**Kick-off: four-rotor crop-spraying drone, 10 litres**

Spraying contractors want a drone for small, steep or wet fields where a tractor can't go. They fly it all day in season, carry it between farms in a van, and mend it themselves between jobs. It is a mid-priced working machine. We plan 2,000 a year.

What it must do:

- Carry 10 kg of liquid. The empty drone, with its battery, weighs no more than 20 kg.
- Fly 0.14 h on one battery at a mean draw of 4 kW.
- Lift at least 1.7 times its full weight at nominal voltage. The structure must take 150 N upward at each rotor.
- Spray at least 2 l/min at 3 bar through standard flat-fan tips (ISO 10625).
- Follow a mapped route, see obstacles ahead and behind, hold its height over the crop, and give the pilot a forward view.

What it must fit:

- The contractors' battery packs: 12 cells, 44.4 V, 16 Ah, 4.75 kg, 166 x 93 mm in plan and 220 mm tall under the handle, with an AS150U plug on short leads and a latch notch in the back.
- The van: packed, no more than 1,600 mm long, 600 mm wide and 750 mm high. One person packs and unpacks it without tools.

How it is used:

- Liquid and battery are renewed at the field's edge, without tools and with gloves on.
- It meets spray chemicals, dust, rain and a daily hose-down. Electronics in the body are to be protected to IP65.
- It lands on rough ground, sometimes on one corner first. Propellers, landing gear and rotor supports will get broken, and must be replaceable singly with hand tools.

We assemble and test in house and have a small machine shop. Outside firms supply the usual metal, plastics, rubber, composite and electronic work, and we buy standard units from the drone trade.

## Design

**What the numbers ask for**

Full, the aircraft weighs 17.3 + 10 = 27.3 kg, or 268 N. Each rotor carries 67 N in hover. The structural case is 150 N at each rotor. On the ground I size for the whole weight standing on one leg; a hard landing adds to that.

The battery holds 44.4 V x 16 Ah = 710 Wh. The required flight takes 4 kW x 0.14 h = 560 Wh, or 79% of it.

**Propellers as large as the plan allows**

Ideal hover power falls as the propeller grows. Four 30 inch propellers need about 2.1 kW. 24 inch ones would allow shorter arms but need 2.6 kW, before any losses. The front and rear motors stand 839 mm apart lengthwise, so 33 inch propellers would leave under 2 mm between the discs in plan. I take 30 inch, which leaves 77 mm between the discs.

**Getting it into the van**

Arms that fold down would hang more than 500 mm below roots that are at most 467 mm above the ground. Arms that pull off are extra pieces to carry and plugs to soil. So each arm swings on an upright pivot and lies along the body.

Front and rear arms then want the same space. Side by side they would widen the pack, so I put them on two levels, 416 and 467 mm up. That leaves 11 mm between the 40 mm tubes. The rear arms fold first, and each arm snaps into a clip on the opposite housing.

**A frame with a hole in the middle**

The tank belongs near the centre, so that emptying it shifts the balance little. Under the belly it would need taller legs; fixed on top, it would have to be filled in place. Instead it drops through the frame. Two aluminium beams, 28 x 50 mm, join a nose and a tail housing and leave an opening of 174 x 176 mm.

Both rear motors at 150 N bend each beam with 300 N x 0.424 m / 2 = 64 N m, about 10 MPa. Cable room and screw lands set the section, not stress.

The nose holds the power board and flight electronics, and the battery stands in a well in the tail.

**The arm joint**

The arm is a bought carbon tube, 40 x 37 mm. At the mouth of its fitting, 150 N x 466 mm = 70 N m gives 42 MPa.

Spread, the arm lies in a threaded half shell on the shoulder, and a collar screws over both. The collar tightens on a cone, with 4.7 mm of travel left. This takes up 0.94 mm on the diameter for moulding scatter, creep and wear.

The open shell is soft, so I estimate that the pivot carries 45 of the 77 N m at the shoulder. Its eye therefore has a brass bush and a boxed tongue.

**Rotors without gears**

An outrunner of 100 rpm/V gives 0.0955 N m per ampere. Hover needs an estimated 2.3 N m, or 24 A. The motor is rated at 3.4 N m, and the 80 A controller allows 7.6 N m. The propeller screws straight to the bell, so there is no gearbox to service.

The shaft runs in two 6901 bearings, 27 mm between centres, and a circlip below them takes the thrust. Each blade turns on a bush round its own screw, so it folds for transport and can be changed singly.

**Liquid**

The blown HDPE tank has 2.5 mm walls. It lifts off a self-sealing coupling, so a filled spare can go straight in. Rollers and runners guide it with 1.3 mm of play on each side, because blown parts scatter and swell.

The pump is rated at 5 l/min and 3.5 bar. Four size 015 tips pass about 0.6 l/min each at 3 bar, 2.4 l/min together. They hang in pairs under the front motors and fold with the arms; a separate boom would need its own hinges. A soft silicone root lets each pair give when it is knocked.

**Legs for bad landings**

Legs, crossbars and skids are one size of aluminium tube, 19.05 x 1.2 mm, held in nylon fittings. With 268 N on one leg, and no help from the crossbar, the leg sees 101 MPa of bending at its upper fitting. A bent tube is replaced alone.

**One dry room**

Sealing each electronic box would multiply glands. Nose, beams and tail form one sealed space instead, with foam 3 mm thick pressed to 2 mm at the covers and beam ends, and a membrane breather. The hinges stay outside, wet. Rubber bungs close the cable ports.

**Cables and hoses**

Plus and minus run close together through each beam, so that their fields largely cancel at the compass. Each arm's harness passes through its tube, with slack for folding, and plugs in at the power board. The spray hose passes under the pivot, so folding hardly pulls on it.

**How the pieces are made**

- At 2,000 aircraft, most plastic pieces are injection moulded. Housings, arm fittings and blades are glass-filled nylon; the covers are ASA. This asks for draft, even walls and ribs.
- Collar and tank-cap threads are cut on a lathe, which saves unscrewing cores.
- Motor castings are A380, die-cast, then turned where they must run true.
- Flat brackets are laser-cut aluminium, bent where needed.
- Stators, magnet rings, controllers, pump, radars, camera, navigation units and connectors are bought.

**Assembly and repair**

Beams join the housings first, then landing gear, arms, spray booms, wiring, sensors and covers. Motors are finished and run on the bench. Nothing is soldered in the airframe.

A blade comes off once the three screws of its hub's top plate are out. An arm needs its collar and pivot bolt undone, but also the nose cover off, to unplug its harness, and the bung out of its cable port. A front arm's spray hose is unplugged too. To reach the pivot bolt, the antenna post and its plate come off at the front, or the tail cover at the rear. Most cover screws run in brass inserts because they will be opened often.

**Check against the brief**

- Payload 10 kg: to be tested with the lift. The tank is sized for 10 litres.
- Empty mass 20 kg: met at 17.3 kg, to be confirmed on the scales.
- Flight of 0.14 h at 4 kW: met by calculation, with 79% of the charge.
- Lift 1.7 times full weight: to be tested. I estimate 131 N per rotor, 1.96 times.
- 150 N at each rotor: to be tested. The tube sees 42 MPa, and woven carbon breaks at roughly 500 MPa; the nylon joint is estimated at 66 MPa, against 100 MPa at break. Hover with a full tank alone puts it at 29 MPa, flight after flight, so its fatigue and creep in summer heat have to be worked out.
- Spray 2 l/min at 3 bar: to be tested. The tips pass 2.4 l/min at 3 bar, but the pressure left after valves and hoses must be measured.
- Route, obstacles, height, forward view: equipment fitted; performance to be tested.
- Battery pack: missed. A new pack fits at its nominal size, with 0.5 mm of play in front and 0.5 mm behind. A swollen pack may bind, and prising at it can set it on fire, so before release the well must get room for the swelling from front to back, with the latch still holding a new pack and letting go of a swollen one. Three things have to be worked out: how far the packs swell in use; how plug socket and latch move back, as the socket's flange stands 0.5 mm behind the well's wall; and a longer throw for the bolt, which clears a new pack by only 1 mm when drawn. The model doesn't have this room.
- Packed size: met, about 1,380 x 495 x 673 mm against 1,600 x 600 x 750 mm, with the blades swung outward past the motors.
- Packing, tank and battery without tools: met. Work in gloves, and by one person, is to be tested.
- IP65: to be tested.
- Spray chemicals: not shown. EPDM seals swell in oily sprays, so the contractors' products must be listed and the materials soaked in them.
- Landing on one corner: not shown. Standing on one leg gives 101 MPa, against a yield of about 170 MPa, but the same weight on a skid's end, 165 mm from its tee, gives the skid 156 MPa. A bump could bend it: before release it needs a thicker wall or less overhang, then drop tests.
- Single replacement with hand tools: met, though an arm takes the longest, and its tube is replaced together with the hinge end that it is bonded to.
- Mid-range cost: not costed; quotes at 2,000 a year are needed.

These weak spots stay open:

- The arm joint is flexible: at 150 N it may let the motor rise about 20 mm, and the housing adds more. The arm's natural frequency must be worked out and kept clear of the flight control's.
- The nose cover has no screw along 228 mm of its rear edge and relies on a rib and soft foam. If it leaks under the hose, it needs a screw there.
- The battery plug is the only isolator, and the pack's own cut-off is the main fuse. The contractors must be asked if every pack has one; if not, the aircraft needs a fuse.
- The tank has no baffles, so sloshing needs flight tests, and baffles if it fails them.

I don't accept the collar as drawn: a safe lock for the arms is missed. It has no detent, so the pilot must check it, and if it works loose the arm can fold in flight: before release it needs a catch that opens by hand and is proved to hold under vibration. It has to be worked out how the catch takes hold wherever the collar comes tight, as scatter and wear can shift that by 4.7 mm of travel, or 0.94 of a turn, and how a gloved hand opens it when it is dirty. The model doesn't have this catch.

design.py (build123d, millimetres) builds the pieces and their assembly, and ends with product, the parts list, where each made piece names the folder of its shop programs. Its other words: bodies: what moves as one, the first standing still; joins: how the copies of a body hold; joints: a tree, each at 0 in the pose drawn; stops: copies that meet at the end of a range; followers: pushed along until they touch; cables: drawn only; order: each copy with the way it comes from, and how far; show: about six seconds of the product at work; slings: cloth or cord fast to two bodies; limbs: a latch, tab or flap that bends as part of its piece; carries: the load of its use; yearly: how many are made in a year; spec: the ratings, loads, sizes and flows of such a product; drives: what moves each axis; tools: tool points with their payload; balances: it walks, flies, swims or balances. Part 1 of 5:

FILE: design.py
"""Four-rotor crop sprayer with folding arms, a plug-in 10 litre tank and a plug-in battery. The nose points to -y."""

from functools import cache
from math import atan2, cos, degrees, dist, hypot, radians, sin, tan

from build123d import *


# Mouldings
WALL = 3
COVER_WALL = 2.2
RIB = 2
DECK_WALL = 2.7
DRAFT = 1
BORE_DRAFT = 0.6
SHEET = 1.9
PILOT_D, CLEAR_D = 2.4, 3.3  # for 2.9 mm thread-forming screws
INSERT_D, INSERT_L = 4, 5  # M3 brass insert
BOSS_D = 8
COVER_HOLE, COVER_WELL = 3.8, 6.8  # each leaves 0.8 of room, for what cover and housing scatter by between their far screws
SEAL_WASHER_D, SEAL_WASHER_BORE, SEAL_WASHER_T = 6, 3.2, 1  # under each screw that passes from the weather into the dry room

# Fuselage
SIDE = 125
BELLY = 380
BAY = 88  # half the gap between the housings
BEAM_X, BEAM_Z, BEAM_W, BEAM_H, BEAM_END = 101, 412, 28, 50, 146
BEAM_WEB, BEAM_FLANGE, BEAM_LAND, BEAM_LAND_W = 1.6, 3.4, 8.5, 9.5  # no screw reaches through a land into the cable duct
BEAM_PLAY = 0.3  # beside and over a beam in its socket; it is screwed down on two rails
BEAM_TOP, BEAM_IN, BEAM_OUT = BEAM_Z + BEAM_H / 2, BEAM_X - BEAM_W / 2, BEAM_X + BEAM_W / 2
WELL_X, WELL_Y = 84, 183  # battery bay 168 x 93
SEAL, SEAL_GAP, NOSE_SEAL, NOSE_GAP = 3, 2, 3, 2  # foam at the covers and the beams' ends
BEAM_CUT = BEAM_END - SEAL_GAP  # half a beam's length
BUNG_T, BUNG_SQUEEZE, BUNG_SLIT, LEAD_GRIP = 6, 0.5, 0.6, 0.9  # a seal's hole is a tenth under its lead
HARNESS_D, MAIN_LEAD_D, COAX_D = 8, 6.5, 1.8  # a filled round cable, 8 AWG leads and RG178
BEAM_WINDOW, MAIN_LEAD_X, MAIN_LEAD_ZS, HARNESS_Z = 4, 103, (418.5, 410.5), 427.5  # plus, minus and a rear arm's harness in each beam

NOSE_TIP, NOSE_CREASE, NOSE_HIP, NOSE_HEEL = (0, -319, 513), (88, -293, 505), (SIDE, -184, 450), (SIDE, -BAY, 457)
NOSE_DECK = 444
NOSE_CHIN, NOSE_SOLE = (0, -298, 425), (0, -260, BELLY)
NOSE_RIDGE, NOSE_EAVE = (0, -166, 587), (72, -156, 574)
NOSE_SCREWS = [(45, -295, 509), (108.6, -204.5, 465.3), (114, -112, 458)]
NOSE_RIB_Y, NOSE_RIB_FOOT, NOSE_RIB_T = -110, 472, 1  # a rib in the cover, above the leads, keeps its back edge down on the seal
PANEL_X, PANEL_NECK, PANEL_TOP, PANEL_DEPTH = 77, 57, 502, 4
LOUVRE_X, LOUVRE_PITCH, LOUVRE_TOP, LOUVRE_FOOT = 63, 7, 456, 392
BLANK, BLANK_DEPTH = [(0, 468), (12, 463), (30, 447), (31, 400)], 0.5
BROW_DIMPLE = (NOSE_SCREWS[0][0], -300, 497)  # under each front cover screw
NOSE_CORES = [(125, 137, BELLY + 29), (141, 151, BELLY + 14)]  # beside a beam: ends and floor; the web between them ties the shoulder's rear flank to the beam's socket
NOSE_FOOT_CORE = (118.6, -142.5, BELLY)
BULKHEAD_YS, BULKHEAD_T = (-192, -221.5), 2.8  # in line with the walls of the shoulders' cable ports
BULKHEAD = [(66, 404.5), (79, 406.5), (86, 414), (104, 446), (SIDE, 446)]  # its upper edge dips under the power board
PUMP_Y, PUMP_L, PUMP_W, PUMP_H, PUMP_TOP, PUMP_FLANGE = -178, 123, 76, 52, 396, 4.5
PUMP_SCREWS = [(x, PUMP_Y + y) for x in (-32, 32) for y in (-48, 48)]
CAMERA_SCREWS = [(-22, -252), (22, -252)]
GROMMETS, GROMMET_D = [(-60, -236), (62, -108)], 20
BREATHER_AT, BREATHER_D = (-62, -108), 8
# x, y and diameter in a grommet
PUMP_LEADS = [(0, 4, 4), (-4, 0, 2.5), (0, -4, 3), (4, 0, 2)]  # pump's supply, flow meter, camera, pump's pulse
RADAR_LEADS = [(0, -2.5, 3), (0, 2.5, 3)]
BOARD_Y, BOARD_Z, BOARD_W, BOARD_L, BOARD_T = -164, 408, 156, 126, 1.6
TERMINAL_W, TERMINAL_H, TERMINAL_HOLE, TERMINAL_PITCH, TERMINAL_PIN, TERMINAL_PIN_HOLE = 10, 7, 5, 7.6, 1.4, 1.6  # M5, on four pins
LUG_D, LUG_T, LUG_L, LUG_BARREL, LUG_TURNS = 10.5, 1.2, 19, 8.5, (20, 0)
TRAY_YS, TRAY_W, TRAY_L, TRAY_H = (-195, -133), 96, 58, 30
TRAY_HOLES = [(x, y) for x in (-36, 36) for y in (-18, 18)]
COUPLING_AT, COUPLING_TOP = (-77, -73), 432  # beside the middle
COUPLING_SCREWS = [(-54, 420), (-40, 420)]

TAIL_RIM = 492
WELL_TOP, WELL_DRAFT = TAIL_RIM + 60, 0.5
SIDE_BULKHEAD_YS, CROSS_BULKHEAD_Y = (124.6, 147.3), 213  # they tie the rear shoulders to the well and to each other
TAIL_HIP, TAIL_WAIST, TAIL_CORNER, TAIL_END = (SIDE, 200, TAIL_RIM), (112, 226, TAIL_RIM), (60, 279, TAIL_RIM), (0, 286, TAIL_RIM)
TAIL_SOLE, TAIL_RAMP = 401, (153, 182)
TAIL_SCREWS = [(106, 104), (52, 272)]
GUSSETS, GUSSET_REACH = [(146, 44), (162, 38), (178, 32), (194, 26)], 24  # y at the housing's side, and height
SHOULDER_ROOT = [(123, 127), (127.5, 129), (127.5, 132), (123, 133)]  # blunts the sharp corner behind a rear shoulder's flank
FLANK_PAD_Y, FLANK_PAD_ZS, FLANK_PAD_T = 246, (420, 452), 1.5
SOCKET_X, SOCKET_Y, SOCKET_Z, SOCKET_DECK, SOCKET_SEAL_T = 24, 197, 498, 500, 1
SOCKET_SCREW_XS, POLE_X, POLE_D = (SOCKET_X - 26, SOCKET_X + 26), 9, 7
SPLICE_TOP, SPLICE_L, SPLICE_Y = -15, 22, 3.6  # from the socket's flange
RIM_SCREW, POST_D = (71, SOCKET_Y), 5.8  # behind the battery's well
LATCH_X, LATCH_Y, LATCH_SCREW, LATCH_FLANGE, LATCH_THROW, LATCH_BITE = -34, SOCKET_Y, 16, 2, 6, 5
BOLT_W, BOLT_H = 14, 6
LATCH_SEAL_BORE, SEAL_CORD, SEAL_GLAND = 4, 1, 0.8  # O-rings under the latch and the antennas, squeezed by a fifth
RUNNER_X, RUNNER_W, RUNNER_H, RUNNER_L = 60, 4, 1, 40  # on the well's back wall
DIVIDER_X, DIVIDER_TOP = 108, 473
LIP_W, LIP_L, LIP_LEAN = 160, 10, 15  # leads the battery into its well
PAD_W, PAD_H, PAD_T, PAD_SEATED, PAD_X = 13, 50, 3, 2, 72
DIVIDER_SCREWS = [(x, z) for x in (-100, 100) for z in (446, 465)]
FLOOR_Z, FLOOR_L = 354, 58

# Arms: u runs outward from the shoulder's face, v toward the side that the arm folds to
FRONT_ROOT, FRONT_SWEEP, FRONT_FOLD = (170, -211, 416), -23.5, 113.5
REAR_ROOT, REAR_SWEEP, REAR_FOLD = (174, 199, 467), 26, 117
ARM = 513
FRONT_SHOULDER = [(0, -27), (0, 30), (-68, 46), (-49, -42)]
REAR_SHOULDER = [(0, -27), (0, 30), (-75, 44), (-42, -46)]
REAR_SHOULDER_FOOT = 438
PIVOT, PIVOT_SEAT, PIVOT_HOLE = (-15, 22), 20, 6.1
PIVOT_WASHER_D, PIVOT_WASHER_BORE, PIVOT_WASHER_T, PIVOT_SEAL_BORE, PIVOT_SEAL_LIP = 11, 8.25, 1, 6.7, 0.15  # bonded seal M6
EYE_R, EYE_BORE, TONGUE_SLANT, TONGUE_WALL, TONGUE_FLANGE = 9.4, 10, 28, 3.2, 4.3
EYE_BACK, EYE_FLAT = PIVOT[0] - EYE_R, 6  # a flat for the gate, which meets nothing as the arm folds
PIVOT_BUSH_D, PIVOT_BUSH_L, PIVOT_BUSH_LEAD = EYE_BORE + 0.05, 29, 0.3  # pressed into the eye
SLOT_H, SLOT_DEPTH, SLOT_BACK, PORT_V = 15, 31, -22, 5
BLOCK_PLAY, BOND_GAP = 0.12, 0.13  # on each side of a root socket's block, and of the tube in its hinge end
PORT_WS, PORT_H, PORT_BUNG_XS, COAX_Z = (24.4, 24), 29.2, (120, 126), 8
SOCKET_SCREWS, SOCKET_SEAT = [(-9, -17), (-23, -17)], 18.5
ANTENNA_AT, ANTENNA_SCREW = (-35, 0), 15
WING_SCREWS = [(-33, 24), (-31, -32)]
TUBE_D, TUBE_BORE, TUBE_FROM, TUBE_L = 40, 37, 11.5, 454
TUBE_PIN_U, TUBE_PIN_D, TUBE_PIN_L = 26, 3, 6
FLANGE_R, FLANGE_T, END_PLATE, PLATE_RECESS, TONGUE_HALF, CABLE_WAY = 27, 4.3, 6, 1.2, SLOT_H - 0.35, (23, 12)  # an XT90 plug passes the cable way
SLEEVE_R, SHELL_R, CONE_FROM, SHELL_END, CONE_R = 21.8, 24.2, 37, 43, 23.6
WEDGE_LAG = 0.5  # the collar's cone meets the socket's shell first and closes it on the sleeve
THREAD_PITCH, THREAD_H, THREAD_TIP, THREAD_FROM, THREAD_TURNS = 5, 1.4, 1.2, 10, 3
COLLAR_FROM, COLLAR_L, COLLAR_R, COLLAR_PLAY, COLLAR_TRAVEL = 9, 52.5, 28, 0.3, 70
TAKE_UP = COLLAR_FROM - FLANGE_T  # the collar tightens on the cone so far short of the flange: 0.94 on the diameter for scatter, creep and wear
CLIP_X, CLIP_Y, CLIP_W, CLIP_BASE_W, CLIP_SCREW_Y = 187, 107, 14, 36, 12
CLIP_LIP, CLIP_JAW_T = 3.5, 4.4
FRONT_RIB_YS, REAR_RIB_YS = (-213.5, -185), (172.5, 196)
FRONT_CLIP_ZS, REAR_CLIP_ZS = (412, 448), (428, 470)
HOSE_CLIP_U = 254

# Landing gear
LEG_Y, LEG_SPLAY, SKID_Z, CROSSBAR_Z = 117, 19.5, 18.5, 147
GEAR_D, GEAR_WALL = 19.05, 1.2  # 3/4 inch tube
FITTING_R = 12.6
SKID_L, SLEEVE_L, SLEEVE_D = 600, 150, 37
LEG_SCREWS, LEG_SCREW_HOLE = [(x, y) for x in (-8, 8) for y in (-22, 22)], 6.2
LIMITER_D, LIMITER_BORE, LIMITER_L, LIMITER_FLANGE = 6, 4.5, 11, (9, 1)

# Tank
TANK_WALL = 2.5
TANK_ROUND, TANK_BLEND, TANK_BEVEL, TANK_FRONT, TANK_BACK = 5, 1.8, 12, -85, 80.5
TRUNK_X, TRUNK_Y, TRUNK_FOOT, TRUNK_GROOVE, GROOVE_FLOOR_Y, GROOVE_MOUTH_Y = 82, 77, 234, 72, 21, 28
SUMP_Z, OUTLET_R, OUTLET_L = 216, 17, 18
NECK_AT, NECK_LEAN, NECK_R, NECK_L, NECK_BAND = (0, -100, 612), 15, 50, 42, 22
FOOT_X, FOOT_Y, FOOT_H = 50, 62, 41
KEEL_NECK, KEEL_W, KEEL_H, KEEL_END, KEEL_SQUEEZE = 14, 29, 14, 56, 0.3  # a dovetail
STUD_X, STUD_D, STUD_H = 44, 8.5, 1.5  # under the keels
CAP_PITCH, CAP_TURNS, CAP_FLANK, CAP_THREAD_H, CAP_THREAD_TIP, CAP_PLAY, CAP_RELIEF = 5, 2, 15, 1.9, 1.9, 0.25, (6, 1.5)  # the relief from the neck's end
NECK_THREAD_FROM, OUTLET_THREAD_FROM, OUTLET_HOLE, VALVE_HOLE = 28, 4.5, 22, 14
VALVE_GROMMET_BORE, VALVE_GROMMET_LIP, BARB_D, PICK_UP_BARB_D = 10, 1.5, 9.6, 8.8  # barbs for 12 x 8 hose and 10 x 8 tube
VALVE_GROOVE_D, VALVE_CORD, VALVE_SEAL_Z, VALVE_SEAT_Z, VALVE_TIP_Z = 9.7, 1.5, -18, -14, -24
POPPET_LIFT, POPPET_PIN_D, SOCKET_WEB_Z, SOCKET_FLOOR_Z = 3, 2.4, -24, -26
CAP_R, CAP_FROM, CAP_TOP, GASKET, GASKET_GAP = 59.5, 23.5, 46.5, 2, 1.7
OUTLET_CAP_R, OUTLET_CAP_FROM = 21.7, 2
GASKET_RIM = 2  # beyond the neck, in a groove of the cap
CAP_GASKET_RS, OUTLET_GASKET_R = (NECK_R - 6, NECK_R + GASKET_RIM), OUTLET_R + GASKET_RIM
TETHER_EYE, TETHER_W, TETHER_T = (-61, 14), 12, 1.2
GUIDE_W, GUIDE_H, GUIDE_T, GUIDE_SCREW, GUIDE_PLAY = 54, 49, 2.4, 20.5, 1.3  # twice what the blown tank scatters and swells by on each side
ROLLER_D, ROLLER_L, ROLLER_BORE, GUIDE_EAR = 10, 22, 3.2, 4
ROLLER_X = TRUNK_GROOVE + ROLLER_D / 2 + GUIDE_PLAY

# Drive units; heights from the arm's axis
MOTOR_R, MOUNT_FOOT, MOUNT_TOP, MOUNT_WALL = 44, -20, 5, 2.5
CRADLE_FROM, CRADLE_R, CRADLE_GAP = -92, 23, 0.5
BEARING_PRESS, PRELOAD_GAP = 0.02, 0.9  # C3 bearings, still tight when the post is 80 K warmer
CRADLE_SCREWS = [(x, y) for x in (-83, -69) for y in (-26.5, 26.5)]
BASE_SCREWS = [(36 * cos(radians(a)), 36 * sin(radians(a))) for a in range(45, 360, 90)]
BASE_TOP, BASE_FLOOR, BASE_SPIGOT_R, POST_R, POST_TOP = 11, 7, 41.3, 15, 38
LEAD_HOLE_R, LEAD_HOLE_D, LEAD_TURNS, PHASE_D = 24.5, 7, (-26, 0, 26), 4  # three 12 AWG leads
DRAIN_W, DRAIN_Y, DRAIN_D = 5, 33, 3.4
KEY_SCREW_X, KEY_SEAT = -76, -26
CONTROLLER_X, CONTROLLER_L, CONTROLLER_W, CONTROLLER_H, CONTROLLER_EAR_T = 7, 54, 31, 14, 5.5
CONTROLLER_SCREWS = [(36 * cos(radians(a)), 36 * sin(radians(a))) for a in (-68, 68)]
GAP_PAD, GAP_PAD_SEATED, LEAD_WELL, LEAD_WELL_DEPTH, LEAD_STUB = (34, 28, 1.25), 1, (18, 29, -14, 14), 6, 2.5
BEARING_BORE, BEARING_D, BEARING_W, BEARING_ZS = 12, 24, 6, (3, 30)  # 6901
BELL_VENT_R, BELL_VENT_D = 27, 5
STATOR_R, STATOR_Z, STATOR_H = 40.5, 17, 20  # 8120 stator
BELL_R, BELL_FROM, BELL_RIM, BELL_TOP, YOKE_R = 43.5, 12, 40, 49, 42.3
SHAFT_END, SHAFT_SEAT_D, SHAFT_HEAD_D, SHAFT_HEAD_H = 0, 13, 15, 3
HUB_LUG, HUB_SCREW_Y, HUB_PLATE_T, HUB_FOOT, HUB_L, HUB_W = 57, 12.5, 2.66, 6, 45, 15
HUB_PLATE_HOLE = 5.5  # ISO 273 medium, for M5
BLADE_PIVOT, BLADE_ROOT_R, BLADE_ROOT_T = 40, 13, 8
BUSH_D, BUSH_BORE, BLADE_WASHER_T, WAVE_GAP = 7.9, 5.2, 1, 0.6
BUSH_L = BLADE_ROOT_T + 2 * BLADE_WASHER_T + WAVE_GAP
HUB_TOP = HUB_LUG + BUSH_L
# 30 x 9 inch blade: distance from the pivot, leading edge (y, z), trailing edge (y, z), thickness, camber.
# It stands 4 higher outboard than at its root, so that its own pull takes most of the lift's bending off the neck.
BLADE = [(4, 12, 0, -12, 0, 7.7, 0), (22, 13, 0, -15, -0.6, 7.7, 0.2), (46, 15, 1.5, -28, -5.4, 6.4, 1.6), (76, 17, 3.2, -44, -10.6, 4.8, 3.2),
         (112, 17, 5, -43, -8.6, 4.1, 3.4), (170, 16, 5, -35, -4.8, 3.3, 3), (240, 14, 5, -26, -0.9, 2.6, 2.4), (305, 12, 4.8, -17.5, 1.3, 2, 1.7),
         (341, 10, 4.5, -12, 2.1, 1.6, 1.1)]
# Undercambered section: place along the chord, share of the thickness, share of the camber
AIRFOIL = [(0, 0, 0), (0.02, 0.3, 0.09), (0.07, 0.62, 0.29), (0.16, 0.88, 0.59), (0.32, 1, 0.92), (0.55, 0.84, 0.97), (0.78, 0.48, 0.64), (1, 0, 0)]
BLADE_LAND, BLADE_TIP_R, BLADE_SECTIONS = 0.6, 14, 48
EYE_GROOVE, FLUTE_W, FLUTES = (8.3, 10.3, 0.4), 1.8, [(6.6, 60, 0), (1, 66, 0), (-4.6, 62, -0.6)]  # cores under eye and neck: y, end and roof

# Spray booms; heights from the arm's axis
ADAPTER_SCREW_Y, ROOT_R, ROOT_END = 20, 12, -76
STEM_TOP, STEM_END, STEM_PINS = -52, -166, (-64, -150)
YOKE_TOP, YOKE_FOOT, YOKE_REACH, YOKE_SPLAY, YOKE_TIP = -133, -188, 100, 7.5, -228

# Sensors and battery
RADAR_W, RADAR_H, RADAR_T, RADAR_LEAN, RADAR_OUT = 70, 66, 20, 12, 38
RADAR_SCREWS = [(x, h) for x in (-22, 22) for h in (16, 52)]
SADDLE_X, SADDLE_SCREW_Y = 15, 14.5
ALTIMETER_SCREWS = [(x, y) for x in (-35, 35) for y in (-18, 18)]
POST_H, POST_BASE = 45, 4.5
POST_ROOF, POST_SPIGOT_D, SMA_D, SMA_PITCH, SMA_L, SMA_FLATS, SMA_NUT_T = 2.5, 13, 6.35, 25.4 / 36, 10.5, 8, 2  # SMA, 1/4-36 UNS
ANTENNA_SEAL_BORE = 9.5
CAMERA_AT, CAMERA_DIP, CAMERA_W, CAMERA_H, LAMP_X, LENS_OUT = (0, -296, 382), 15, 94, 33, 31, 8
METER_AT, METER_EAR, PORT_Y, PORT_Z = (-64, -168), 16, -213, 364
BATTERY_W, BATTERY_Y, BATTERY_T, BATTERY_TOP = 166, 135, 93, 578
BATTERY_FOOT, BATTERY_BACK = FLOOR_Z + SHEET + PAD_SEATED, BATTERY_Y + BATTERY_T / 2
OUTLET_X, OUTLET_YS, MOTOR_OUTLET_YS, TERMINAL_YS = 63, (13, 25.5, 38), (-51, 51), (-29, -7)  # on the board
XT60, XT90 = (16, 8.2, 15, 7.2, 3.5, 4.5), (21, 10.3, 16, 10.9, 4.5, 6)  # width, depth, height, pitch, pin, hole in the board
CONTROL_CASE, MODULE_CASE, RADIO_CASE, RECEIVER_D, RECEIVER_H, MAST_H = (72.6, 48, 22.8), (34.4, 53.4, 14.5), (48, 32, 12), 62, 14.3, 75
SIGNAL_PLUG, SIGNAL_SUNK, SIGNAL_GRIP = (8, 4.5, 9), 4, 0.02
DIPOLE, NOSE_DIPOLE, TAIL_DIPOLE = (10, 47, 1), (24, 466), (23, 450)  # x and z
CONTROL_PORTS, MODULE_PORTS, RADIO_PORTS = [(x, y) for x in (28, -28) for y in range(-16, 17, 8)], [(x, 19) for x in (-10, 0, 10)], [(-14, -6)]

X, Y, Z = Vector(1, 0, 0), Vector(0, 1, 0), Vector(0, 0, 1)


# ---------------------------------------------------------------- features

def slope(angle):
    return tan(radians(angle))


def level(z):
    return Plane.XY.offset(z)


def rectangle(x0, x1, y0, y1):
    return [(x0, y0), (x1, y0), (x1, y1), (x0, y1)]


def symmetric(points):
    """An outline from its half at +x."""
    return [*points, *((-x, y) for x, y in reversed(points) if x)]


def sides(points):
    return list(zip(points, points[1:] + points[:1]))


def area(points):
    return sum(a[0] * b[1] - a[1] * b[0] for a, b in sides(points)) / 2


def inset(points, by):
    """The outline with all its sides moved inward."""
    hand = 1 if area(points) > 0 else -1
    normals = [(hand * (a[1] - b[1]) / dist(a, b), hand * (b[0] - a[0]) / dist(a, b)) for a, b in sides(points)]
    return [tuple(p[k] + by * (m[k] + n[k]) / (1 + m[0] * n[0] + m[1] * n[1]) for k in (0, 1))
            for p, m, n in zip(points, normals[-1:] + normals, normals)]


def clipped(points, at, way):
    """What lies of an outline on the side of `at` that `way` points to."""
    kept = []
    for a, b in sides(points):
        p, q = ((c[0] - at[0]) * way[0] + (c[1] - at[1]) * way[1] for c in (a, b))
        kept += [a] * (p >= 0)
        if p * q < 0:
            kept.append(tuple(a[k] + (b[k] - a[k]) * p / (p - q) for k in (0, 1)))
    return kept


def cells(outline, columns, rows, bosses=(), least=1.2):
    """The pockets of a rib grid in an outline: ribs at the given x and y, and room for the bosses (x, y, radius)."""
    found = []
    for x0, x1 in zip([-999, *columns], [*columns, 999]):
        for y0, y1 in zip([-999, *rows], [*rows, 999]):
            cell = outline
            for at, way in (((x0 + RIB / 2, 0), (1, 0)), ((x1 - RIB / 2, 0), (-1, 0)), ((0, y0 + RIB / 2), (0, 1)), ((0, y1 - RIB / 2), (0, -1))):
                cell = clipped(cell, at, way)
            for x, y, r in bosses:
                if len(cell) > 2:
                    turn = atan2(sum(p[1] for p in cell) / len(cell) - y, sum(p[0] for p in cell) / len(cell) - x)
                    cell = clipped(cell, (x + r * cos(turn), y + r * sin(turn)), (cos(turn), sin(turn)))
            cell = [a for a, b in sides(cell) if dist(a, b) > 0.3]
            while len(cell) > 2:
                straight = [k for k in range(len(cell)) if abs(area([cell[k - 2], cell[k - 1], cell[k]])) < 1e-6]
                if straight:
                    cell = [p for k, p in enumerate(cell) if k != (straight[0] - 1) % len(cell)]
                    continue
                spent = [k for k, ((a, b), (p, q)) in enumerate(zip(sides(cell), sides(inset(cell, least))))
                         if (b[0] - a[0]) * (q[0] - p[0]) + (b[1] - a[1]) * (q[1] - p[1]) < 0.3 * dist(a, b)]
                if not spent:
                    found.append(cell)
                    break
                cell = max((cell[:k] + cell[k + 1:] for k in (spent[0], (spent[0] + 1) % len(cell))), key=lambda c: abs(area(c)))
    return found


def wire(plane, points, height=0):
    return Wire.make_polygon([plane.from_local_coords((x, y, height)) for x, y in points])


def prism(plane, points, depth, draft=DRAFT):
    """An outline extruded from a plane, narrowing by the draft as it goes."""
    if not draft:
        return Solid.extrude(Face(wire(plane, points)), plane.z_dir * depth)
    return Solid.make_loft([wire(plane, points), wire(plane, inset(points, abs(depth) * slope(draft)), depth)], ruled=True)


def block(x0, x1, y0, y1, z0, z1):
    return Solid.make_box(x1 - x0, y1 - y0, z1 - z0, Plane((x0, y0, z0)))


def peg(at, way, d, length, draft=0):
    """A boss or a hole from a point along a way, narrowing by the draft."""
    plane = Plane(tuple(at), z_dir=tuple(way))
    return Solid.make_cone(d / 2, d / 2 - length * slope(draft), length, plane) if draft else Solid.make_cylinder(d / 2, length, plane)


def spun(profile, plane=Plane.XY):
    """A profile of (radius, height) revolved about a plane's normal."""
    face = Face(Wire.make_polygon([plane.from_local_coords((r, 0, h)) for r, h in profile]))
    return Solid.revolve(face, 360, Axis(plane.origin, plane.z_dir))


def section(points, plane=Plane.XZ):
    with BuildSketch(plane) as sketch:
        Polygon(*(points if area(points) > 0 else points[::-1]), align=None)
    return sketch.sketch


def hexagon(flats, at=(0, 0)):
    return [(at[0] + flats / 3 ** 0.5 * cos(radians(a)), at[1] + flats / 3 ** 0.5 * sin(radians(a))) for a in range(0, 360, 60)]


def facet(a, b, c, inside):
    """The plane through three points, looking away from a point inside."""
    normal = (Vector(b) - Vector(a)).cross(Vector(c) - Vector(a))
    return Plane(a, z_dir=normal if normal.dot(Vector(a) - Vector(inside)) > 0 else -normal)


def faceted(planes, wall=0):
    """The convex body behind the planes and their mirror images, less a wall."""
    body = block(-400, 400, -400, 400, 100, 800)
    for plane in planes:
        for hand in (1, -1) if abs(plane.z_dir.X) > 1e-9 else (1,):
            at, way = plane.origin - plane.z_dir * wall, plane.z_dir
            body = body.split(Plane((hand * at.X, at.Y, at.Z), z_dir=(hand * way.X, way.Y, way.Z)), keep=Keep.BOTTOM)
    return body


def across(points, half=400):
    """A side outline of (y, z) extruded to both sides."""
    return prism(Plane.YZ.offset(-half), points, 2 * half, 0)


def paired(*shapes):
    return [*shapes, *(shape.mirror(Plane.YZ) for shape in shapes)]


def cut(*shapes):
    add(list(shapes), mode=Mode.SUBTRACT)


def helix_turns(profile, pitch, start, turns, plane=Plane.XY, arcs=1):
    """A thread's ridge or groove: its section of (radius, height) swept one turn, or one arc of a turn, at a time."""
    path = Edge.make_helix(pitch, pitch / arcs, profile[0][0])
    one = Solid.sweep(Face(Wire.make_polygon([(r, 0, h) for r, h in profile])), path, is_frenet=True)
    return [plane.location * Pos(0, 0, start + k * pitch / arcs) * Rot(0, 0, 360 * (k % arcs) / arcs) * one for k in range(turns * arcs)]


def evenly(rows, count):
    """Rows at even steps, on smooth curves that pass through the given ones without overshooting."""
    rates = [[(v - u) / (b[0] - a[0]) for u, v in zip(a, b)] for a, b in zip(rows, rows[1:])]
    slopes = [rates[0], *([2 * p * q / (p + q) if p * q > 0 else 0 for p, q in zip(a, b)] for a, b in zip(rates, rates[1:])), rates[-1]]
    for n in range(count):
        x = rows[0][0] + (rows[-1][0] - rows[0][0]) * n / (count - 1)
        k = max(k for k, row in enumerate(rows[:-1]) if row[0] <= x)
        h = rows[k + 1][0] - rows[k][0]
        t = (x - rows[k][0]) / h
        yield [(1 - t) ** 2 * ((1 + 2 * t) * a + t * h * p) + t * t * ((3 - 2 * t) * b + (t - 1) * h * q) for a, b, p, q in zip(rows[k], rows[k + 1], slopes[k], slopes[k + 1])]


def thread_form(root, tip, tip_width, flank=30):
    """A thread's section between two radii."""
    half = tip_width / 2 + abs(tip - root) * slope(flank)
    return [(root, -half), (tip, -tip_width / 2), (tip, tip_width / 2), (root, half)]


# ---------------------------------------------------------------- fuselage

FRONT_ARM = Location(FRONT_ROOT, (0, 0, FRONT_SWEEP))
REAR_ARM = Location(REAR_ROOT, (0, 0, REAR_SWEEP)) * Rot(180, 0, 0)
FLOOR_SCREWS = CAMERA_SCREWS + [(METER_AT[0] + k * METER_EAR, METER_AT[1]) for k in (-1, 1)]
SIDE_FACE = Plane((SIDE, 0, 0), z_dir=X)
BELLY_FACE = Plane((0, 0, BELLY), z_dir=-Z)


def port_way(sweep):
    """Inboard, square to the fuselage, in a shoulder's frame."""
    return -cos(radians(sweep)), -abs(sin(radians(sweep)))


def hinge_slot(sweep):
    """The slot of a shoulder for root socket and hinge eye, and the cable port behind it."""
    drop, (du, dv) = slope(BORE_DRAFT), port_way(sweep)
    plan = [(1, SLOT_BACK), (1, 70), (-SLOT_DEPTH, 70), (-SLOT_DEPTH, PORT_V),
            (-SLOT_DEPTH + 52 * du, PORT_V + 52 * dv - 0.6), (-SLOT_DEPTH + 41 * du, SLOT_BACK + 41 * dv + 0.5), (-SLOT_DEPTH, SLOT_BACK),
            (-16, SLOT_BACK), (-16, SLOT_BACK - 5.4), (-3, SLOT_BACK)]
    side = [(2, -SLOT_H - 2 * drop), (2, SLOT_H + 2 * drop), (-90, SLOT_H - 90 * drop), (-90, -SLOT_H + 90 * drop)]
    return prism(level(-20), plan, 40, 0) & prism(Plane.XZ.offset(-80), side, 160, 0)


def in_plan(arm, points):
    return [tuple((arm * Pos(*p[:2])).position)[:2] + tuple(p[2:]) for p in points]


def shoulder_plan(outline):
    """A shoulder's outline with its flanks run on into the housing."""
    back, front, a, b = (Vector(*p) for p in outline)
    a, b = front + (a - front) * 1.12, back + (b - back) * 1.75
    return [tuple(p)[:2] for p in (back, front, a, a + Vector(-14, -20), b)]


def shoulder(outline, top, foot):
    """An arm's shoulder, rooted in the housing's wall; top and foot are measured from the arm's axis."""
    back, front, a, inner, b = shoulder_plan(outline)
    plan = [*((4, p[1] + (q[1] - p[1]) * 4 / q[0]) for p, q in ((back, b), (front, a))), a, inner, b]
    body = prism(level(top), plan, foot - top).split(Plane.YZ, keep=Keep.BOTTOM)
    return body.fillet(5, [e for e in body.edges() if abs(e.center().X) < 0.01 and e.length > abs(top - foot) - 1 and abs(e.center().Y) > 15])


def shoulder_pockets(arm, outline, sweep, top, foot, rows, inserts, hull, wall, stubs=()):
    """Rib grids in both decks of a shoulder, and deep cores from below beside its slot; top and foot are heights.
    rows: the ribs across the aircraft; wall: a point on the housing's wall at the top, and its outward way."""
    axis, inner, (du, dv) = arm.position.Z, inset(shoulder_plan(outline), DECK_WALL), port_way(sweep)
    behind = clipped(clipped(inner, (-18, SLOT_BACK - RIB), (0, -1)), (-18, 0), (-1, 0))
    beside = [in_plan(arm, zone) for zone in (clipped(behind, (-SLOT_DEPTH, SLOT_BACK - RIB), (-dv, du)),
                                              clipped(clipped(inner, (-SLOT_DEPTH - RIB, 0), (-1, 0)), (-SLOT_DEPTH, PORT_V + RIB), (dv, -du)))]
    deep = [prism(level(foot), zone, top - WALL - foot, 0.5) for zone in beside]
    bosses, seats = in_plan(arm, [(*PIVOT, 7.6), *((*p, 4.8) for p in SOCKET_SCREWS)]), in_plan(arm, [(*p, 3.8) for p in inserts])
    grid = (arm.position.X - 19,), rows
    ties = [in_plan(arm, rectangle(u - 2.4, u + 2.4, v, v + reach)) for (u, v), reach in ((PIVOT, 13), (SOCKET_SCREWS[1], -7))]
    lower = [prism(level(foot), cell, axis - SLOT_H - DECK_WALL - foot) for cell in cells(in_plan(arm, inner), *grid)]
    upper = [prism(level(top), cell, axis + SLOT_H + DECK_WALL - top) for cell in cells(clipped(in_plan(arm, inner), *wall), *grid)]
    pockets = [*(pocket.cut(hull, *stubs, *(peg((x, y, top), -Z, 2 * r + 0.4, 10.5, DRAFT) for x, y, r in seats)) for pocket in deep),
               *(pocket.cut(hull, *stubs, *(prism(level(foot), inset(zone, -RIB), 20, -0.5) for zone in beside), *(peg((x, y, foot), Z, 2 * r, 25, -DRAFT) for x, y, r in bosses),
                            *(prism(level(foot), tie, 25, -DRAFT) for tie in ties)) for pocket in lower),
               *(pocket.cut(*(prism(level(top), inset(zone, -RIB), -12, -DRAFT) for zone in beside), *(peg((x, y, top), -Z, 2 * r, 12, -DRAFT) for x, y, r in bosses + seats),
                            *(prism(level(top), tie, -12, -DRAFT) for tie in ties)) for pocket in upper)]
    return [s for pocket in pockets for s in pocket.solids() if s.volume > 0.5 * s.area]


def shoulder_seats(top):
    """The seats of pivot bolt, its nut and the socket screws; top is 1 if the shoulder's frame stands upright."""
    return [*(peg((*p, k * SOCKET_SEAT), Z * k, 6.2, 20, -BORE_DRAFT) for p in SOCKET_SCREWS for k in (-1, 1)), *(peg((*p, -25), Z, CLEAR_D, 50) for p in SOCKET_SCREWS),
            peg((*PIVOT, -25), Z, 6.1, 50), peg((*PIVOT, top * PIVOT_SEAT), Z * top, 11.4, 20, -BORE_DRAFT), prism(level(-top * PIVOT_SEAT), hexagon(10.2, PIVOT), -top * 20, -BORE_DRAFT)]


def beam_socket(way):
    """The room for a beam's end, and the cable window behind it; way is -1 in the nose and 1 in the tail. Two level rails carry the beam at the leg screws."""
    seat = rectangle(BEAM_IN, BEAM_OUT, BEAM_Z - BEAM_H / 2, BEAM_TOP)
    end = Plane.XZ.offset(-way * BEAM_END)
    rails = [block(BEAM_X + x - 4.5, BEAM_X + x + 4.5, -BEAM_END, BEAM_END, BELLY, BEAM_Z - BEAM_H / 2) for x, _ in LEG_SCREWS[::2]]
    return prism(end, inset(seat, -BEAM_PLAY), way * (BEAM_END - BAY + 1), -0.5) - rails + prism(end, inset(seat, BEAM_WINDOW), -way * 8)


def beam_cores(way, clip_zs, tops, lower_core, upper_cores, core_top, pedestal=0):
    """Waffle pockets and cores in the wall beside a beam, the pockets under it, and the holes for clip and leg screws. A core is given by its ends, from the aircraft's middle."""
    y, pitch = way * CLIP_Y, (clip_zs[1] - clip_zs[0]) / 4
    screws = [(y + s * CLIP_SCREW_Y, z) for s in (-1, 1) for z in clip_zs]
    field = [(y - 16, BELLY + WALL), (y + 16, BELLY + WALL), (y + 16, tops[1]), (y - 16, tops[0])]
    rows = [z for z in (clip_zs[1] - k * pitch for k in range(9, -1, -1)) if z > BELLY + 8]
    bosses = [prism(Plane.YZ.offset(SIDE), rectangle(y + s * (CLIP_SCREW_Y - 3), y + s * 17, z - 2.9, z + 2.9), -8, -DRAFT) for s in (-1, 1) for z in clip_zs]
    cuts = []
    for cell in cells(field, [y - 5.5, y + 5.5], rows):
        deeper = pedestal if all(abs(p[0] - y) < 5 and p[1] > BEAM_TOP for p in cell) else 0
        cuts.append(prism(Plane.YZ.offset(SIDE), cell, BEAM_OUT + WALL - SIDE - deeper).cut(*bosses))
    cuts += [peg((SIDE, *p), -X, PILOT_D, 7.5) for p in screws]
    legs = [(BEAM_X + dx, way * LEG_Y + dy) for dx, dy in LEG_SCREWS]
    under = cells(rectangle(BEAM_IN - 0.5, BEAM_OUT, way * (BAY + 2.5), way * BEAM_END), [BEAM_X + dx for dx, _ in LEG_SCREWS[::2]], [way * LEG_Y + k for k in (-22, -7, 7, 22)])
    cuts += [prism(level(BELLY), cell, 4).cut(*(peg((*p, BELLY), Z, LEG_SCREW_HOLE + 3.6, 5, -DRAFT) for p in legs)) for cell in under]
    inner, outer, (start, end) = BEAM_OUT + 2.6, SIDE - 2.8, lower_core
    below = [(inner, start), (outer, start), (outer, end - 6), (outer - 1.4, end), (inner, end)]
    cuts += [prism(level(BELLY), [(x, way * y) for x, y in below], 26, 0.5),
             *(prism(level(core_top), rectangle(inner, outer - 0.8, way * a, way * b), floor - core_top, 0.5) for a, b, floor in upper_cores)]
    return cuts + [peg((*p, BELLY), Z, LEG_SCREW_HOLE, 8) for p in legs]


def insert_hole(x, y, z, depth=9):
    return peg((x, y, z), -Z, INSERT_D, INSERT_L) + peg((x, y, z), -Z, 3.8, depth, 0.5)


def under_rim(lift=0):
    """All that lies under the nose housing's rim."""
    rim = [(y, z + lift) for _, y, z in (NOSE_TIP, NOSE_CREASE, NOSE_HIP, NOSE_HEEL)]
    return across([(-360, 300), (-360, rim[0][1]), *rim, (-50, rim[-1][1]), (-50, 300)])


NOSE_INSIDE = (0, -200, 470)
NOSE_FRONT = facet(NOSE_TIP, NOSE_CREASE, NOSE_CHIN, NOSE_INSIDE)
NOSE_CHEEK = facet(NOSE_CREASE, NOSE_HIP, (SIDE + 0.8, NOSE_HIP[1], BELLY), NOSE_INSIDE)
NOSE_INNER_CHEEK = facet(NOSE_CREASE, (SIDE - 0.6, *NOSE_HIP[1:]), (SIDE - 1.4, NOSE_HIP[1], BELLY), NOSE_INSIDE)
NOSE_BACK = Plane((0, -BAY, 0), z_dir=Y)
NOSE_FACES = [NOSE_FRONT, NOSE_CHEEK, SIDE_FACE, NOSE_BACK, BELLY_FACE,
              facet(NOSE_CHIN, NOSE_SOLE, (9, *NOSE_SOLE[1:]), NOSE_INSIDE),
              facet((88.7, -293, NOSE_DECK), (125.1, -184, NOSE_DECK), (84, -256, BELLY), NOSE_INSIDE)]


def on_front(x, z, depth=0):
    return NOSE_FRONT.offset(-depth).intersect(Axis((x, 0, z), Y))


def nose_panel(wall=0):
    """The sunk panel under the nose's brow: wide above the louvres, where its floor runs out upright, and narrow between them."""
    brow = facet(on_front(0, PANEL_TOP), on_front(PANEL_X, PANEL_TOP - 6), on_front(0, PANEL_TOP - 7, PANEL_DEPTH), (0, -300, 600))
    apron = facet(on_front(0, LOUVRE_TOP), on_front(PANEL_X, LOUVRE_TOP), on_front(0, LOUVRE_TOP) + Vector(0, -1, 50), NOSE_INSIDE)
    halves = []
    for x, planes in ((PANEL_X, [brow, apron]), (PANEL_NECK, [brow])):
        cheek = facet(on_front(x, 500), on_front(x + 1.5, 400), on_front(x - 6, 500, PANEL_DEPTH), (200, -200, 450))
        half = block(0, 120, -340, -250, 366, 520)
        for plane in (NOSE_FRONT.offset(-PANEL_DEPTH), cheek, *planes):
            half = half.split(plane.offset(-wall), keep=Keep.TOP)
        halves += paired(half)
    return halves[0].fuse(*halves[1:])


def pump_recess(wall=0):
    plan = rectangle(-PUMP_W / 2 - 2, PUMP_W / 2 + 2, PUMP_Y - PUMP_L / 2 - 2, PUMP_Y + PUMP_L / 2 + 2)
    return prism(level(PUMP_TOP + wall), inset(plan, -wall), -30, -2)


@cache
def nose_room(wall=WALL):
    """The inside of the nose housing; the upright walls lean for the core's draft."""
    upright = [Plane((SIDE, 0, NOSE_HEEL[2]), z_dir=(1, 0, -0.01)), Plane((0, -BAY, NOSE_HEEL[2]), z_dir=(0, 1, -0.01)), NOSE_INNER_CHEEK]
    room = faceted([NOSE_FRONT, *upright, *NOSE_FACES[4:], level(560)], wall)
    beam_box = prism(level(470), rectangle(BEAM_IN - wall + 0.6, 140, -BEAM_END - wall + 0.6, -70), -100, -BORE_DRAFT)
    return room.cut(nose_panel(wall), pump_recess(wall), *paired(beam_box))


def nose_blank():
    """A shallow field in the panel, open below."""
    halves = prism(Plane.XZ.offset(250), [*BLANK, (0, BLANK[-1][1])], 90, 0).split(NOSE_FRONT.offset(-PANEL_DEPTH - BLANK_DEPTH), keep=Keep.TOP)
    return paired(halves)


def nose_bulkheads():
    """They tie the front shoulders to the floor and to each other."""
    inside = faceted([*NOSE_FACES, level(560)], WALL / 2) - pump_recess(WALL / 2)
    outline = prism(Plane.XZ.offset(150), symmetric([*BULKHEAD, (SIDE, BELLY)]), 100, 0) & inside
    top = BULKHEAD[-1][1]
    return [prism(level(top), rectangle(-SIDE, SIDE, y - BULKHEAD_T / 2, y + BULKHEAD_T / 2), BELLY - top, -0.5) & outline for y in BULKHEAD_YS]

def make_nose_housing():
    top, foot = NOSE_DECK - FRONT_ROOT[2], BELLY - FRONT_ROOT[2]
    hull = faceted([*NOSE_FACES, level(560)])
    antenna = [(ANTENNA_AT[0], ANTENNA_AT[1] + k * ANTENNA_SCREW) for k in (-1, 1)]
    with BuildPart() as part:
        add(hull)
        add(paired(FRONT_ARM * shoulder(FRONT_SHOULDER, top, foot)))
        cut(*paired(*shoulder_pockets(FRONT_ARM, FRONT_SHOULDER, FRONT_SWEEP, NOSE_DECK, BELLY, FRONT_RIB_YS, [*antenna, ANTENNA_AT], hull, ((SIDE + 0.3, NOSE_HIP[1]), (109, -37)))))
        cut(nose_panel())
        cut(*nose_blank(), *paired(peg(BROW_DIMPLE, -Z, 2.5, 6, -DRAFT)))
        for k in range(4):  # louvres beside the camera
            x = LOUVRE_X + k * LOUVRE_PITCH
            fin = prism(level(LOUVRE_TOP + 2), rectangle(x - 2.2, x + 2.2, -300, -250), LOUVRE_FOOT - LOUVRE_TOP - 2, 0.5)
            add(paired(fin.split(Plane(NOSE_FRONT.intersect(Axis((x, 0, LOUVRE_TOP), Y)), z_dir=(0.27, -1, -0.12)), keep=Keep.BOTTOM)))
        cut(nose_room(), pump_recess(), *paired(faceted([NOSE_INNER_CHEEK], WALL) & prism(level(450), rectangle(90, SIDE, -219, -194), -20)))
        add(paired(*(peg(p, -Z, BOSS_D, 85, -0.5) & faceted([*NOSE_FACES, level(560)], WALL - 0.5).cut(nose_panel(WALL - 0.5)) for p in NOSE_SCREWS[:2])))
        x, y, z = NOSE_SCREWS[1]
        add(paired(prism(level(z - 6), [(x, y + 1.2), (x + 7, y - 1.1), (x + 6.3, y - 3.3), (x - 0.7, y - 1)], -30, -0.5) & faceted([NOSE_CHEEK], WALL - 0.5)))
        add(part.part & under_rim(), mode=Mode.REPLACE)
        add(nose_bulkheads())
        add(paired(*(peg(p, -Z, BOSS_D, 12, -0.5) for p in NOSE_SCREWS[:2]), peg(NOSE_SCREWS[2], -Z, BOSS_D, 4, -0.5)))
        grid = cells(rectangle(BEAM_IN + 0.5, BEAM_OUT, -BEAM_END + 0.5, -BAY - WALL), [BEAM_X], (-130, NOSE_SCREWS[2][1]), [(*NOSE_SCREWS[2][:2], 4.5)])
        cut(*paired(*(prism(level(460), cell, BEAM_TOP + WALL - 460) for cell in grid)))
        add([peg((x, y + dy, BOARD_Z), -Z, 7, BOARD_Z - PUMP_TOP - 1, -DRAFT) for y in TRAY_YS for x, dy in TRAY_HOLES])
        add([peg((*p, PUMP_TOP + 11.4), -Z, BOSS_D, 10.4, -DRAFT) for p in PUMP_SCREWS] + [peg((*p, BELLY + 10), -Z, 7, 9, -DRAFT) for p in FLOOR_SCREWS])
        add([prism(level(z + 4), rectangle(x - 2.5, x + 2.5, -BAY - 9, -BAY - 2), BELLY - z - 2, -0.5) for x, z in COUPLING_SCREWS])
        arm_cuts = [hinge_slot(FRONT_SWEEP), *shoulder_seats(1), peg((*ANTENNA_AT, top), -Z, 5, 16, BORE_DRAFT), *(insert_hole(*p, top, 8) for p in antenna)]
        cut(*paired(*(FRONT_ARM * c for c in arm_cuts)))
        cut(*paired(beam_socket(-1), peg(NOSE_FOOT_CORE, Z, 3, 11, 0.5), *beam_cores(-1, FRONT_CLIP_ZS, (452, 454.3), NOSE_CORES[0][:2], NOSE_CORES, 456),
                    *(insert_hole(*p, depth) for p, depth in zip(NOSE_SCREWS, (16, 33.5, 18)))),
            *(peg((x, -BAY, z), -Y, PILOT_D, 7.5) for x, z in COUPLING_SCREWS),
            *(prism(Plane.XZ.offset(BAY), rectangle(x - 1.1, x + 1.1, BELLY + WALL, z - 3.2), 7) for x, z in COUPLING_SCREWS))
        cut(*(peg((x, y + dy, BOARD_Z), -Z, PILOT_D, 9.8) for y in TRAY_YS for x, dy in TRAY_HOLES), *(peg((*p, PUMP_TOP), Z, 3.2, 9.2) for p in PUMP_SCREWS),
            *(peg((*p, BELLY), Z, PILOT_D, 7.5) for p in FLOOR_SCREWS), *(peg((*p, BELLY), Z, GROMMET_D, WALL + 1) for p in GROMMETS),
            peg((*BREATHER_AT, BELLY), Z, BREATHER_D, WALL + 1))
    return part.part


@cache
def nose_outline():
    """The rim's plan, from the tip round to the heel."""
    return symmetric([p[:2] for p in (NOSE_TIP, NOSE_CREASE, NOSE_HIP, NOSE_HEEL)])


def nose_hood(wall=0):
    tip, crease, hip, heel = (Vector(p) + Z * 4.5 for p in (NOSE_TIP, NOSE_CREASE, NOSE_HIP, NOSE_HEEL))
    planes = [facet(tip, NOSE_RIDGE, crease, NOSE_INSIDE), facet(crease, NOSE_EAVE, hip, NOSE_INSIDE), facet(NOSE_EAVE, hip, heel, NOSE_INSIDE),
              facet(NOSE_RIDGE, (0, -BAY, 467), (9, -BAY, 467), NOSE_INSIDE)]
    return faceted(planes, wall) & prism(level(449), inset(nose_outline(), wall), 150, 0.5)


def screw_well(x, y, z):
    """The sunk seat of a cover screw over its boss."""
    return peg((x, y, z + COVER_WALL), Z, COVER_WELL, 40, -DRAFT) + peg((x, y, z - 1), Z, COVER_HOLE, 5)


def make_nose_cover():
    with BuildPart() as part:
        add(nose_hood())
        fillet([e for e in part.edges() if e.bounding_box().max.Z > 560], 2)
        cut(nose_hood(COVER_WALL), under_rim(NOSE_GAP))
        add(paired(*(peg(p, Z, 9.6, 40, -DRAFT) & nose_hood(COVER_WALL / 2) for p in NOSE_SCREWS)))
        add(prism(level(NOSE_RIB_FOOT), rectangle(-SIDE, SIDE, NOSE_RIB_Y - NOSE_RIB_T / 2, NOSE_RIB_Y + NOSE_RIB_T / 2), 30, -0.5) & nose_hood(COVER_WALL / 2))
        cut(*paired(*(screw_well(*p) for p in NOSE_SCREWS)))
    return part.part


def make_nose_seal():
    with BuildPart() as part:
        add(prism(level(440), inset(nose_outline(), 0.2), 90, 0) & under_rim(NOSE_SEAL))
        cut(prism(level(440), inset(nose_outline(), 3.3), 90, 0), under_rim())
    return part.part


TAIL_INSIDE = (0, 200, 460)
TAIL_FLANKS = [facet((SIDE, BEAM_END, BELLY), TAIL_HIP, (95, 215, TAIL_SOLE), TAIL_INSIDE),
               facet(TAIL_WAIST, TAIL_CORNER, (50, 254, TAIL_SOLE), TAIL_INSIDE), facet(TAIL_CORNER, TAIL_END, (0, 260, TAIL_SOLE), TAIL_INSIDE)]
TAIL_FRONT, TAIL_SIDE = Plane((0, BAY, 0), z_dir=-Y), Plane((SIDE, 0, TAIL_RIM), z_dir=(1, 0, -0.01))


def tail_underside(wall=0):
    return across(inset([(60, 90), (60, BELLY), (TAIL_RAMP[0], BELLY), (TAIL_RAMP[1], TAIL_SOLE), (320, TAIL_SOLE), (320, 90)], -wall))


def battery_well(wall=0):
    """The battery's well opens downward; what stands round it inside the housing narrows upward."""
    return prism(level(WELL_TOP), rectangle(-WELL_X - wall + 0.5, WELL_X + wall - 0.5, 60, WELL_Y + wall - 0.5), -200, -WELL_DRAFT)


@cache
def tail_room(wall=WALL):
    upright = [TAIL_SIDE, Plane((0, BAY, TAIL_RIM), z_dir=(0, -1, -0.01))]
    room = faceted([*upright, *TAIL_FLANKS, level(520)], wall)
    beam_box = prism(level(BEAM_TOP + wall), rectangle(70, 140, 70, BEAM_END + wall), -80, -BORE_DRAFT)
    clip_wall = prism(level(TAIL_RIM - 10), rectangle(BEAM_OUT + 3 - wall, 140, 70, CLIP_Y + 16 + wall), -60, -BORE_DRAFT)
    return room.cut(tail_underside(wall), battery_well(wall), *paired(beam_box, clip_wall))


def wing_screws():
    return in_plan(REAR_ARM, WING_SCREWS)


RIM_SEATS = [(k * RIM_SCREW[0], RIM_SCREW[1], TAIL_RIM + SEAL_GAP) for k in (1, -1)]
LATCH_SCREWS = [(LATCH_X + k * LATCH_SCREW, LATCH_Y) for k in (-1, 1)]
TAIL_POSTS = [*((x, SOCKET_Y, SOCKET_Z - 8) for x in SOCKET_SCREW_XS), *((*p, TAIL_RIM + SEAL_GAP) for p in LATCH_SCREWS), *RIM_SEATS]


def make_tail_housing():
    top, foot = REAR_ROOT[2] - TAIL_RIM, REAR_ROOT[2] - REAR_SHOULDER_FOOT
    hull = faceted([TAIL_SIDE, TAIL_FRONT, *TAIL_FLANKS, level(TAIL_RIM)]) - tail_underside()
    core = faceted([TAIL_SIDE, TAIL_FRONT, *TAIL_FLANKS, level(TAIL_RIM + 20)], WALL / 2) - tail_underside(WALL / 2)
    with BuildPart() as part:
        add(hull)
        add(paired(REAR_ARM * shoulder(REAR_SHOULDER, top, foot)))
        add(paired(block(SIDE - 4, SIDE, BAY, CLIP_Y + CLIP_BASE_W / 2, BELLY, TAIL_RIM)))
        gussets = [Pos(SIDE, y, REAR_SHOULDER_FOOT) * Rot(0, 0, REAR_SWEEP) for y, _ in GUSSETS]  # under the shoulders, along the arms
        stubs = [place * prism(Plane.XY, rectangle(-25, GUSSET_REACH + 4, -RIB / 2, RIB / 2), 60, -0.5) for place in gussets]
        cut(*paired(*shoulder_pockets(REAR_ARM, REAR_SHOULDER, REAR_SWEEP, TAIL_RIM, REAR_SHOULDER_FOOT, REAR_RIB_YS, WING_SCREWS, hull, ((SIDE + 0.3, 0), (1, 0)), stubs)))
        for place, (_, height) in zip(gussets, GUSSETS):
            fin = prism(Plane.XY, rectangle(-25, GUSSET_REACH, -RIB / 2, RIB / 2), -height, 0.5)
            add(paired(place * fin.split(Plane((GUSSET_REACH - 1, 0, 0), z_dir=(height, 0, -GUSSET_REACH - 14)), keep=Keep.BOTTOM)))
        add(paired(prism(level(TAIL_RIM), SHOULDER_ROOT, REAR_SHOULDER_FOOT - TAIL_RIM, 0.5)))
        flank, (low, high) = TAIL_FLANKS[1], FLANK_PAD_ZS
        run_out = Plane(flank.intersect(Axis((0, FLANK_PAD_Y, high), X)), z_dir=Vector(flank.z_dir.X, flank.z_dir.Y, -0.02))
        add(prism(level(high), rectangle(-SIDE, SIDE, 190, FLANK_PAD_Y), low - high) & faceted([TAIL_SIDE, TAIL_FLANKS[0], flank.offset(FLANK_PAD_T), run_out]))
        cut(tail_room(), battery_well())
        side_walls = [prism(level(TAIL_RIM - 1), rectangle(WELL_X + 2.2, SIDE - 2, y - 1.2, y + 1.2), BEAM_TOP + 1.5 - TAIL_RIM + 1, -0.5) for y in SIDE_BULKHEAD_YS]
        add([*paired(*side_walls), prism(level(TAIL_RIM - 1), rectangle(-SIDE, SIDE, CROSS_BULKHEAD_Y - 1.4, CROSS_BULKHEAD_Y + 1.4), -95, -0.5) & core])
        add(paired(*(prism(level(TAIL_RIM - 8), rectangle(x - 0.8, x + 0.8, 240, 300), -85, -0.5) & core for x in (12, 34))))
        add(paired(*(peg((*p, TAIL_RIM + SEAL_GAP), -Z, BOSS_D, depth, -0.5) & core for p, depth in zip(TAIL_SCREWS, (12, 54)))))
        add(paired(prism(level(TAIL_RIM - 10), rectangle(101.5, BEAM_OUT + 1, CLIP_Y - 7.5, CLIP_Y + 7.3), BEAM_TOP + 2 - TAIL_RIM + 10, -0.5)))
        for x, y, z in TAIL_POSTS:  # each is webbed to the well
            add([peg((x, y, z), -Z, POST_D, 100, -0.5) & core, prism(level(SOCKET_Z - 12), rectangle(x - 0.8, x + 0.8, WELL_Y + 2, y), -84, -0.5)])
        runner = prism(level(TAIL_RIM), rectangle(RUNNER_X - RUNNER_W / 2, RUNNER_X + RUNNER_W / 2, WELL_Y - RUNNER_H, WELL_Y + 2), -RUNNER_L, WELL_DRAFT)
        add(paired(runner))
        add(paired(prism(level(DIVIDER_TOP), rectangle(97.4, 102.6, BAY + 2, BAY + 9), BEAM_TOP + 2 - DIVIDER_TOP, -0.5)))
        cut(*paired(*(REAR_ARM * c for c in (hinge_slot(REAR_SWEEP), *shoulder_seats(-1)))))
        cut(*paired(beam_socket(1), *beam_cores(1, REAR_CLIP_ZS, (478, 478), (126.3, 146.5), [(126.3, SIDE_BULKHEAD_YS[1] - 1.8, BELLY + 29)], BEAM_TOP + WALL, 14), *(insert_hole(*p, TAIL_RIM + SEAL_GAP, depth) for p, depth in zip(TAIL_SCREWS, (12, 16))),
                    *(insert_hole(*p, TAIL_RIM) for p in wing_screws())))
        cut(*(hole for x, y, z in TAIL_POSTS for hole in (peg((x, y, TAIL_SOLE), Z, 5.2, 58, 0.5), peg((x, y, z), -Z, PILOT_D, 22))))
        cut(*(peg((x, BAY, z), Y, PILOT_D, 8.4) for x, z in DIVIDER_SCREWS))
        cut(*paired(block(WELL_X, SIDE - 5, BAY, BAY + FLOOR_L + 0.3, BELLY, BELLY + SHEET)))
    return part.part


@cache
def tail_outline():
    return symmetric([p[:2] for p in (TAIL_END, TAIL_CORNER, TAIL_WAIST, TAIL_HIP)] + [(SIDE, BAY)])


def tail_seal_outlines():
    shoulder_corners = in_plan(REAR_ARM, (REAR_SHOULDER[3], *REAR_SHOULDER[:3]))
    outline = symmetric([TAIL_END[:2], TAIL_CORNER[:2], *shoulder_corners, (SIDE, BAY), (WELL_X, BAY), (WELL_X, WELL_Y), (0, WELL_Y)])
    return inset(outline, 0.2), inset(outline, 3.3)


def make_tail_seal():
    outer, inner = tail_seal_outlines()
    with BuildPart() as part:
        extrude(section(outer, Plane.XY) - section(inner, Plane.XY), SEAL)
    return part.part


def tail_hood(wall=0):
    inside = (0, 200, 500)
    edge = facet((SIDE, BAY, 503), (SIDE, 200, 511), (101, BAY, 515), inside)
    flanks = [edge, facet((108, 223, 504), (58, 273, 504), (52, 262, 530), inside), facet((58, 271, 504), (0, 278, 504), (0, 266, 530), inside)]
    deck = faceted([*flanks, facet((0, BAY, 515), (9, BAY, 515), (0, 215, 523), inside)], wall)
    hump = faceted([*flanks, facet((0, 215, 527), (9, 215, 527), (0, 262, 530), inside), facet((0, 213, 520), (9, 213, 520), (0, 218, 527), (0, 250, 500))], wall)
    body = deck.fuse(hump, block(-SIDE, SIDE, 150, 300, 480, 502 - wall)) & prism(level(TAIL_RIM), inset(tail_outline(), wall), 60, DRAFT)
    wing = REAR_ARM * prism(level(REAR_ROOT[2] - TAIL_RIM), inset([*REAR_SHOULDER[:3], (-85, 10), (-60, -46), REAR_SHOULDER[3]], wall * 1.2), wall - 8, 20)
    well, recess = rectangle(-WELL_X, WELL_X, 60, WELL_Y), rectangle(-62, 62, WELL_Y - 9, 211)
    return body.fuse(*paired(wing)).cut(*(prism(level(z), inset(opening, -wall), 60, -0.5) for opening, z in ((well, TAIL_RIM - 1), (recess, SOCKET_DECK - wall))))


def tail_cover_seats():
    return [*((*p, TAIL_RIM + SEAL_GAP) for p in (*TAIL_SCREWS, RIM_SCREW)), *((*p, TAIL_RIM) for p in wing_screws())]


def make_tail_cover():
    seats = tail_cover_seats()
    with BuildPart() as part:
        add(tail_hood())
        cut(tail_hood(COVER_WALL), block(-300, 300, 0, 300, 400, TAIL_RIM + SEAL_GAP))
        add(paired(*(peg(p, Z, 9.6, 40, -DRAFT) & tail_hood(COVER_WALL / 2) for p in seats)))
        cut(*paired(*(screw_well(*p) for p in seats)))
        for window in (rectangle(SOCKET_X - 18.2, SOCKET_X + 18.2, SOCKET_Y - 6.2, SOCKET_Y + 6.2), rectangle(55.5, 58.3, SOCKET_Y - 9.8, SOCKET_Y + 9.8)):
            cut(prism(level(SOCKET_DECK - 3), window, 4, -DRAFT))
        add([peg((*p, TAIL_RIM + SEAL_GAP), Z, 6.6, SOCKET_DECK - TAIL_RIM - SEAL_GAP, -DRAFT) for p in LATCH_SCREWS])
        cut(*(peg((*p, TAIL_RIM), Z, COVER_HOLE, 9, -0.5) for p in LATCH_SCREWS))
        cut(*(peg((*p, SOCKET_DECK - SEAL_GLAND), Z, LATCH_SEAL_BORE + 2 * SEAL_CORD + 0.1, SEAL_GLAND, -DRAFT) for p in LATCH_SCREWS))  # for the latch's O-rings
    return part.part


FRONT_BUNG = (PORT_WS[0], PORT_H, [(0, HARNESS_D), (COAX_Z, COAX_D)])
REAR_BUNG = (PORT_WS[1], PORT_H, [(0, HARNESS_D)])


def make_bung(width, height, holes):
    """The rubber plug for a port of that size; holes: height and diameter of each lead. Its slit lets it go over leads that have their plugs on, and it is pushed in
    from the bay. Plug and holes are wider by the slit, so that when that is shut the holes are round and the whole squeeze is still left on each side."""
    with BuildPart() as part:
        with BuildSketch():
            Rectangle(width + 2 * BUNG_SQUEEZE + BUNG_SLIT, height + 2 * BUNG_SQUEEZE)
        extrude(amount=BUNG_T)
        chamfer(part.edges().group_by(Axis.Z)[-1], 2 * BUNG_SQUEEZE + BUNG_SLIT / 2)
        with BuildSketch():
            Rectangle(BUNG_SLIT, height, align=(Align.CENTER, Align.MIN))
            for y, d in holes:
                with Locations((0, y)):
                    SlotCenterToCenter(BUNG_SLIT, LEAD_GRIP * d)
        extrude(amount=BUNG_T, mode=Mode.SUBTRACT)
    return part.part


def beam_gasket_outlines():
    return BEAM_SECTION, inset(BEAM_SECTION, BEAM_WINDOW)


def make_beam_gasket():
    """A beam's end presses it on the floor of its socket, so that nose, beams and tail are one dry room."""
    outer, inner = beam_gasket_outlines()
    with BuildPart() as part:
        extrude(section(outer, Plane.XY) - section(inner, Plane.XY), SEAL)
    return part.part
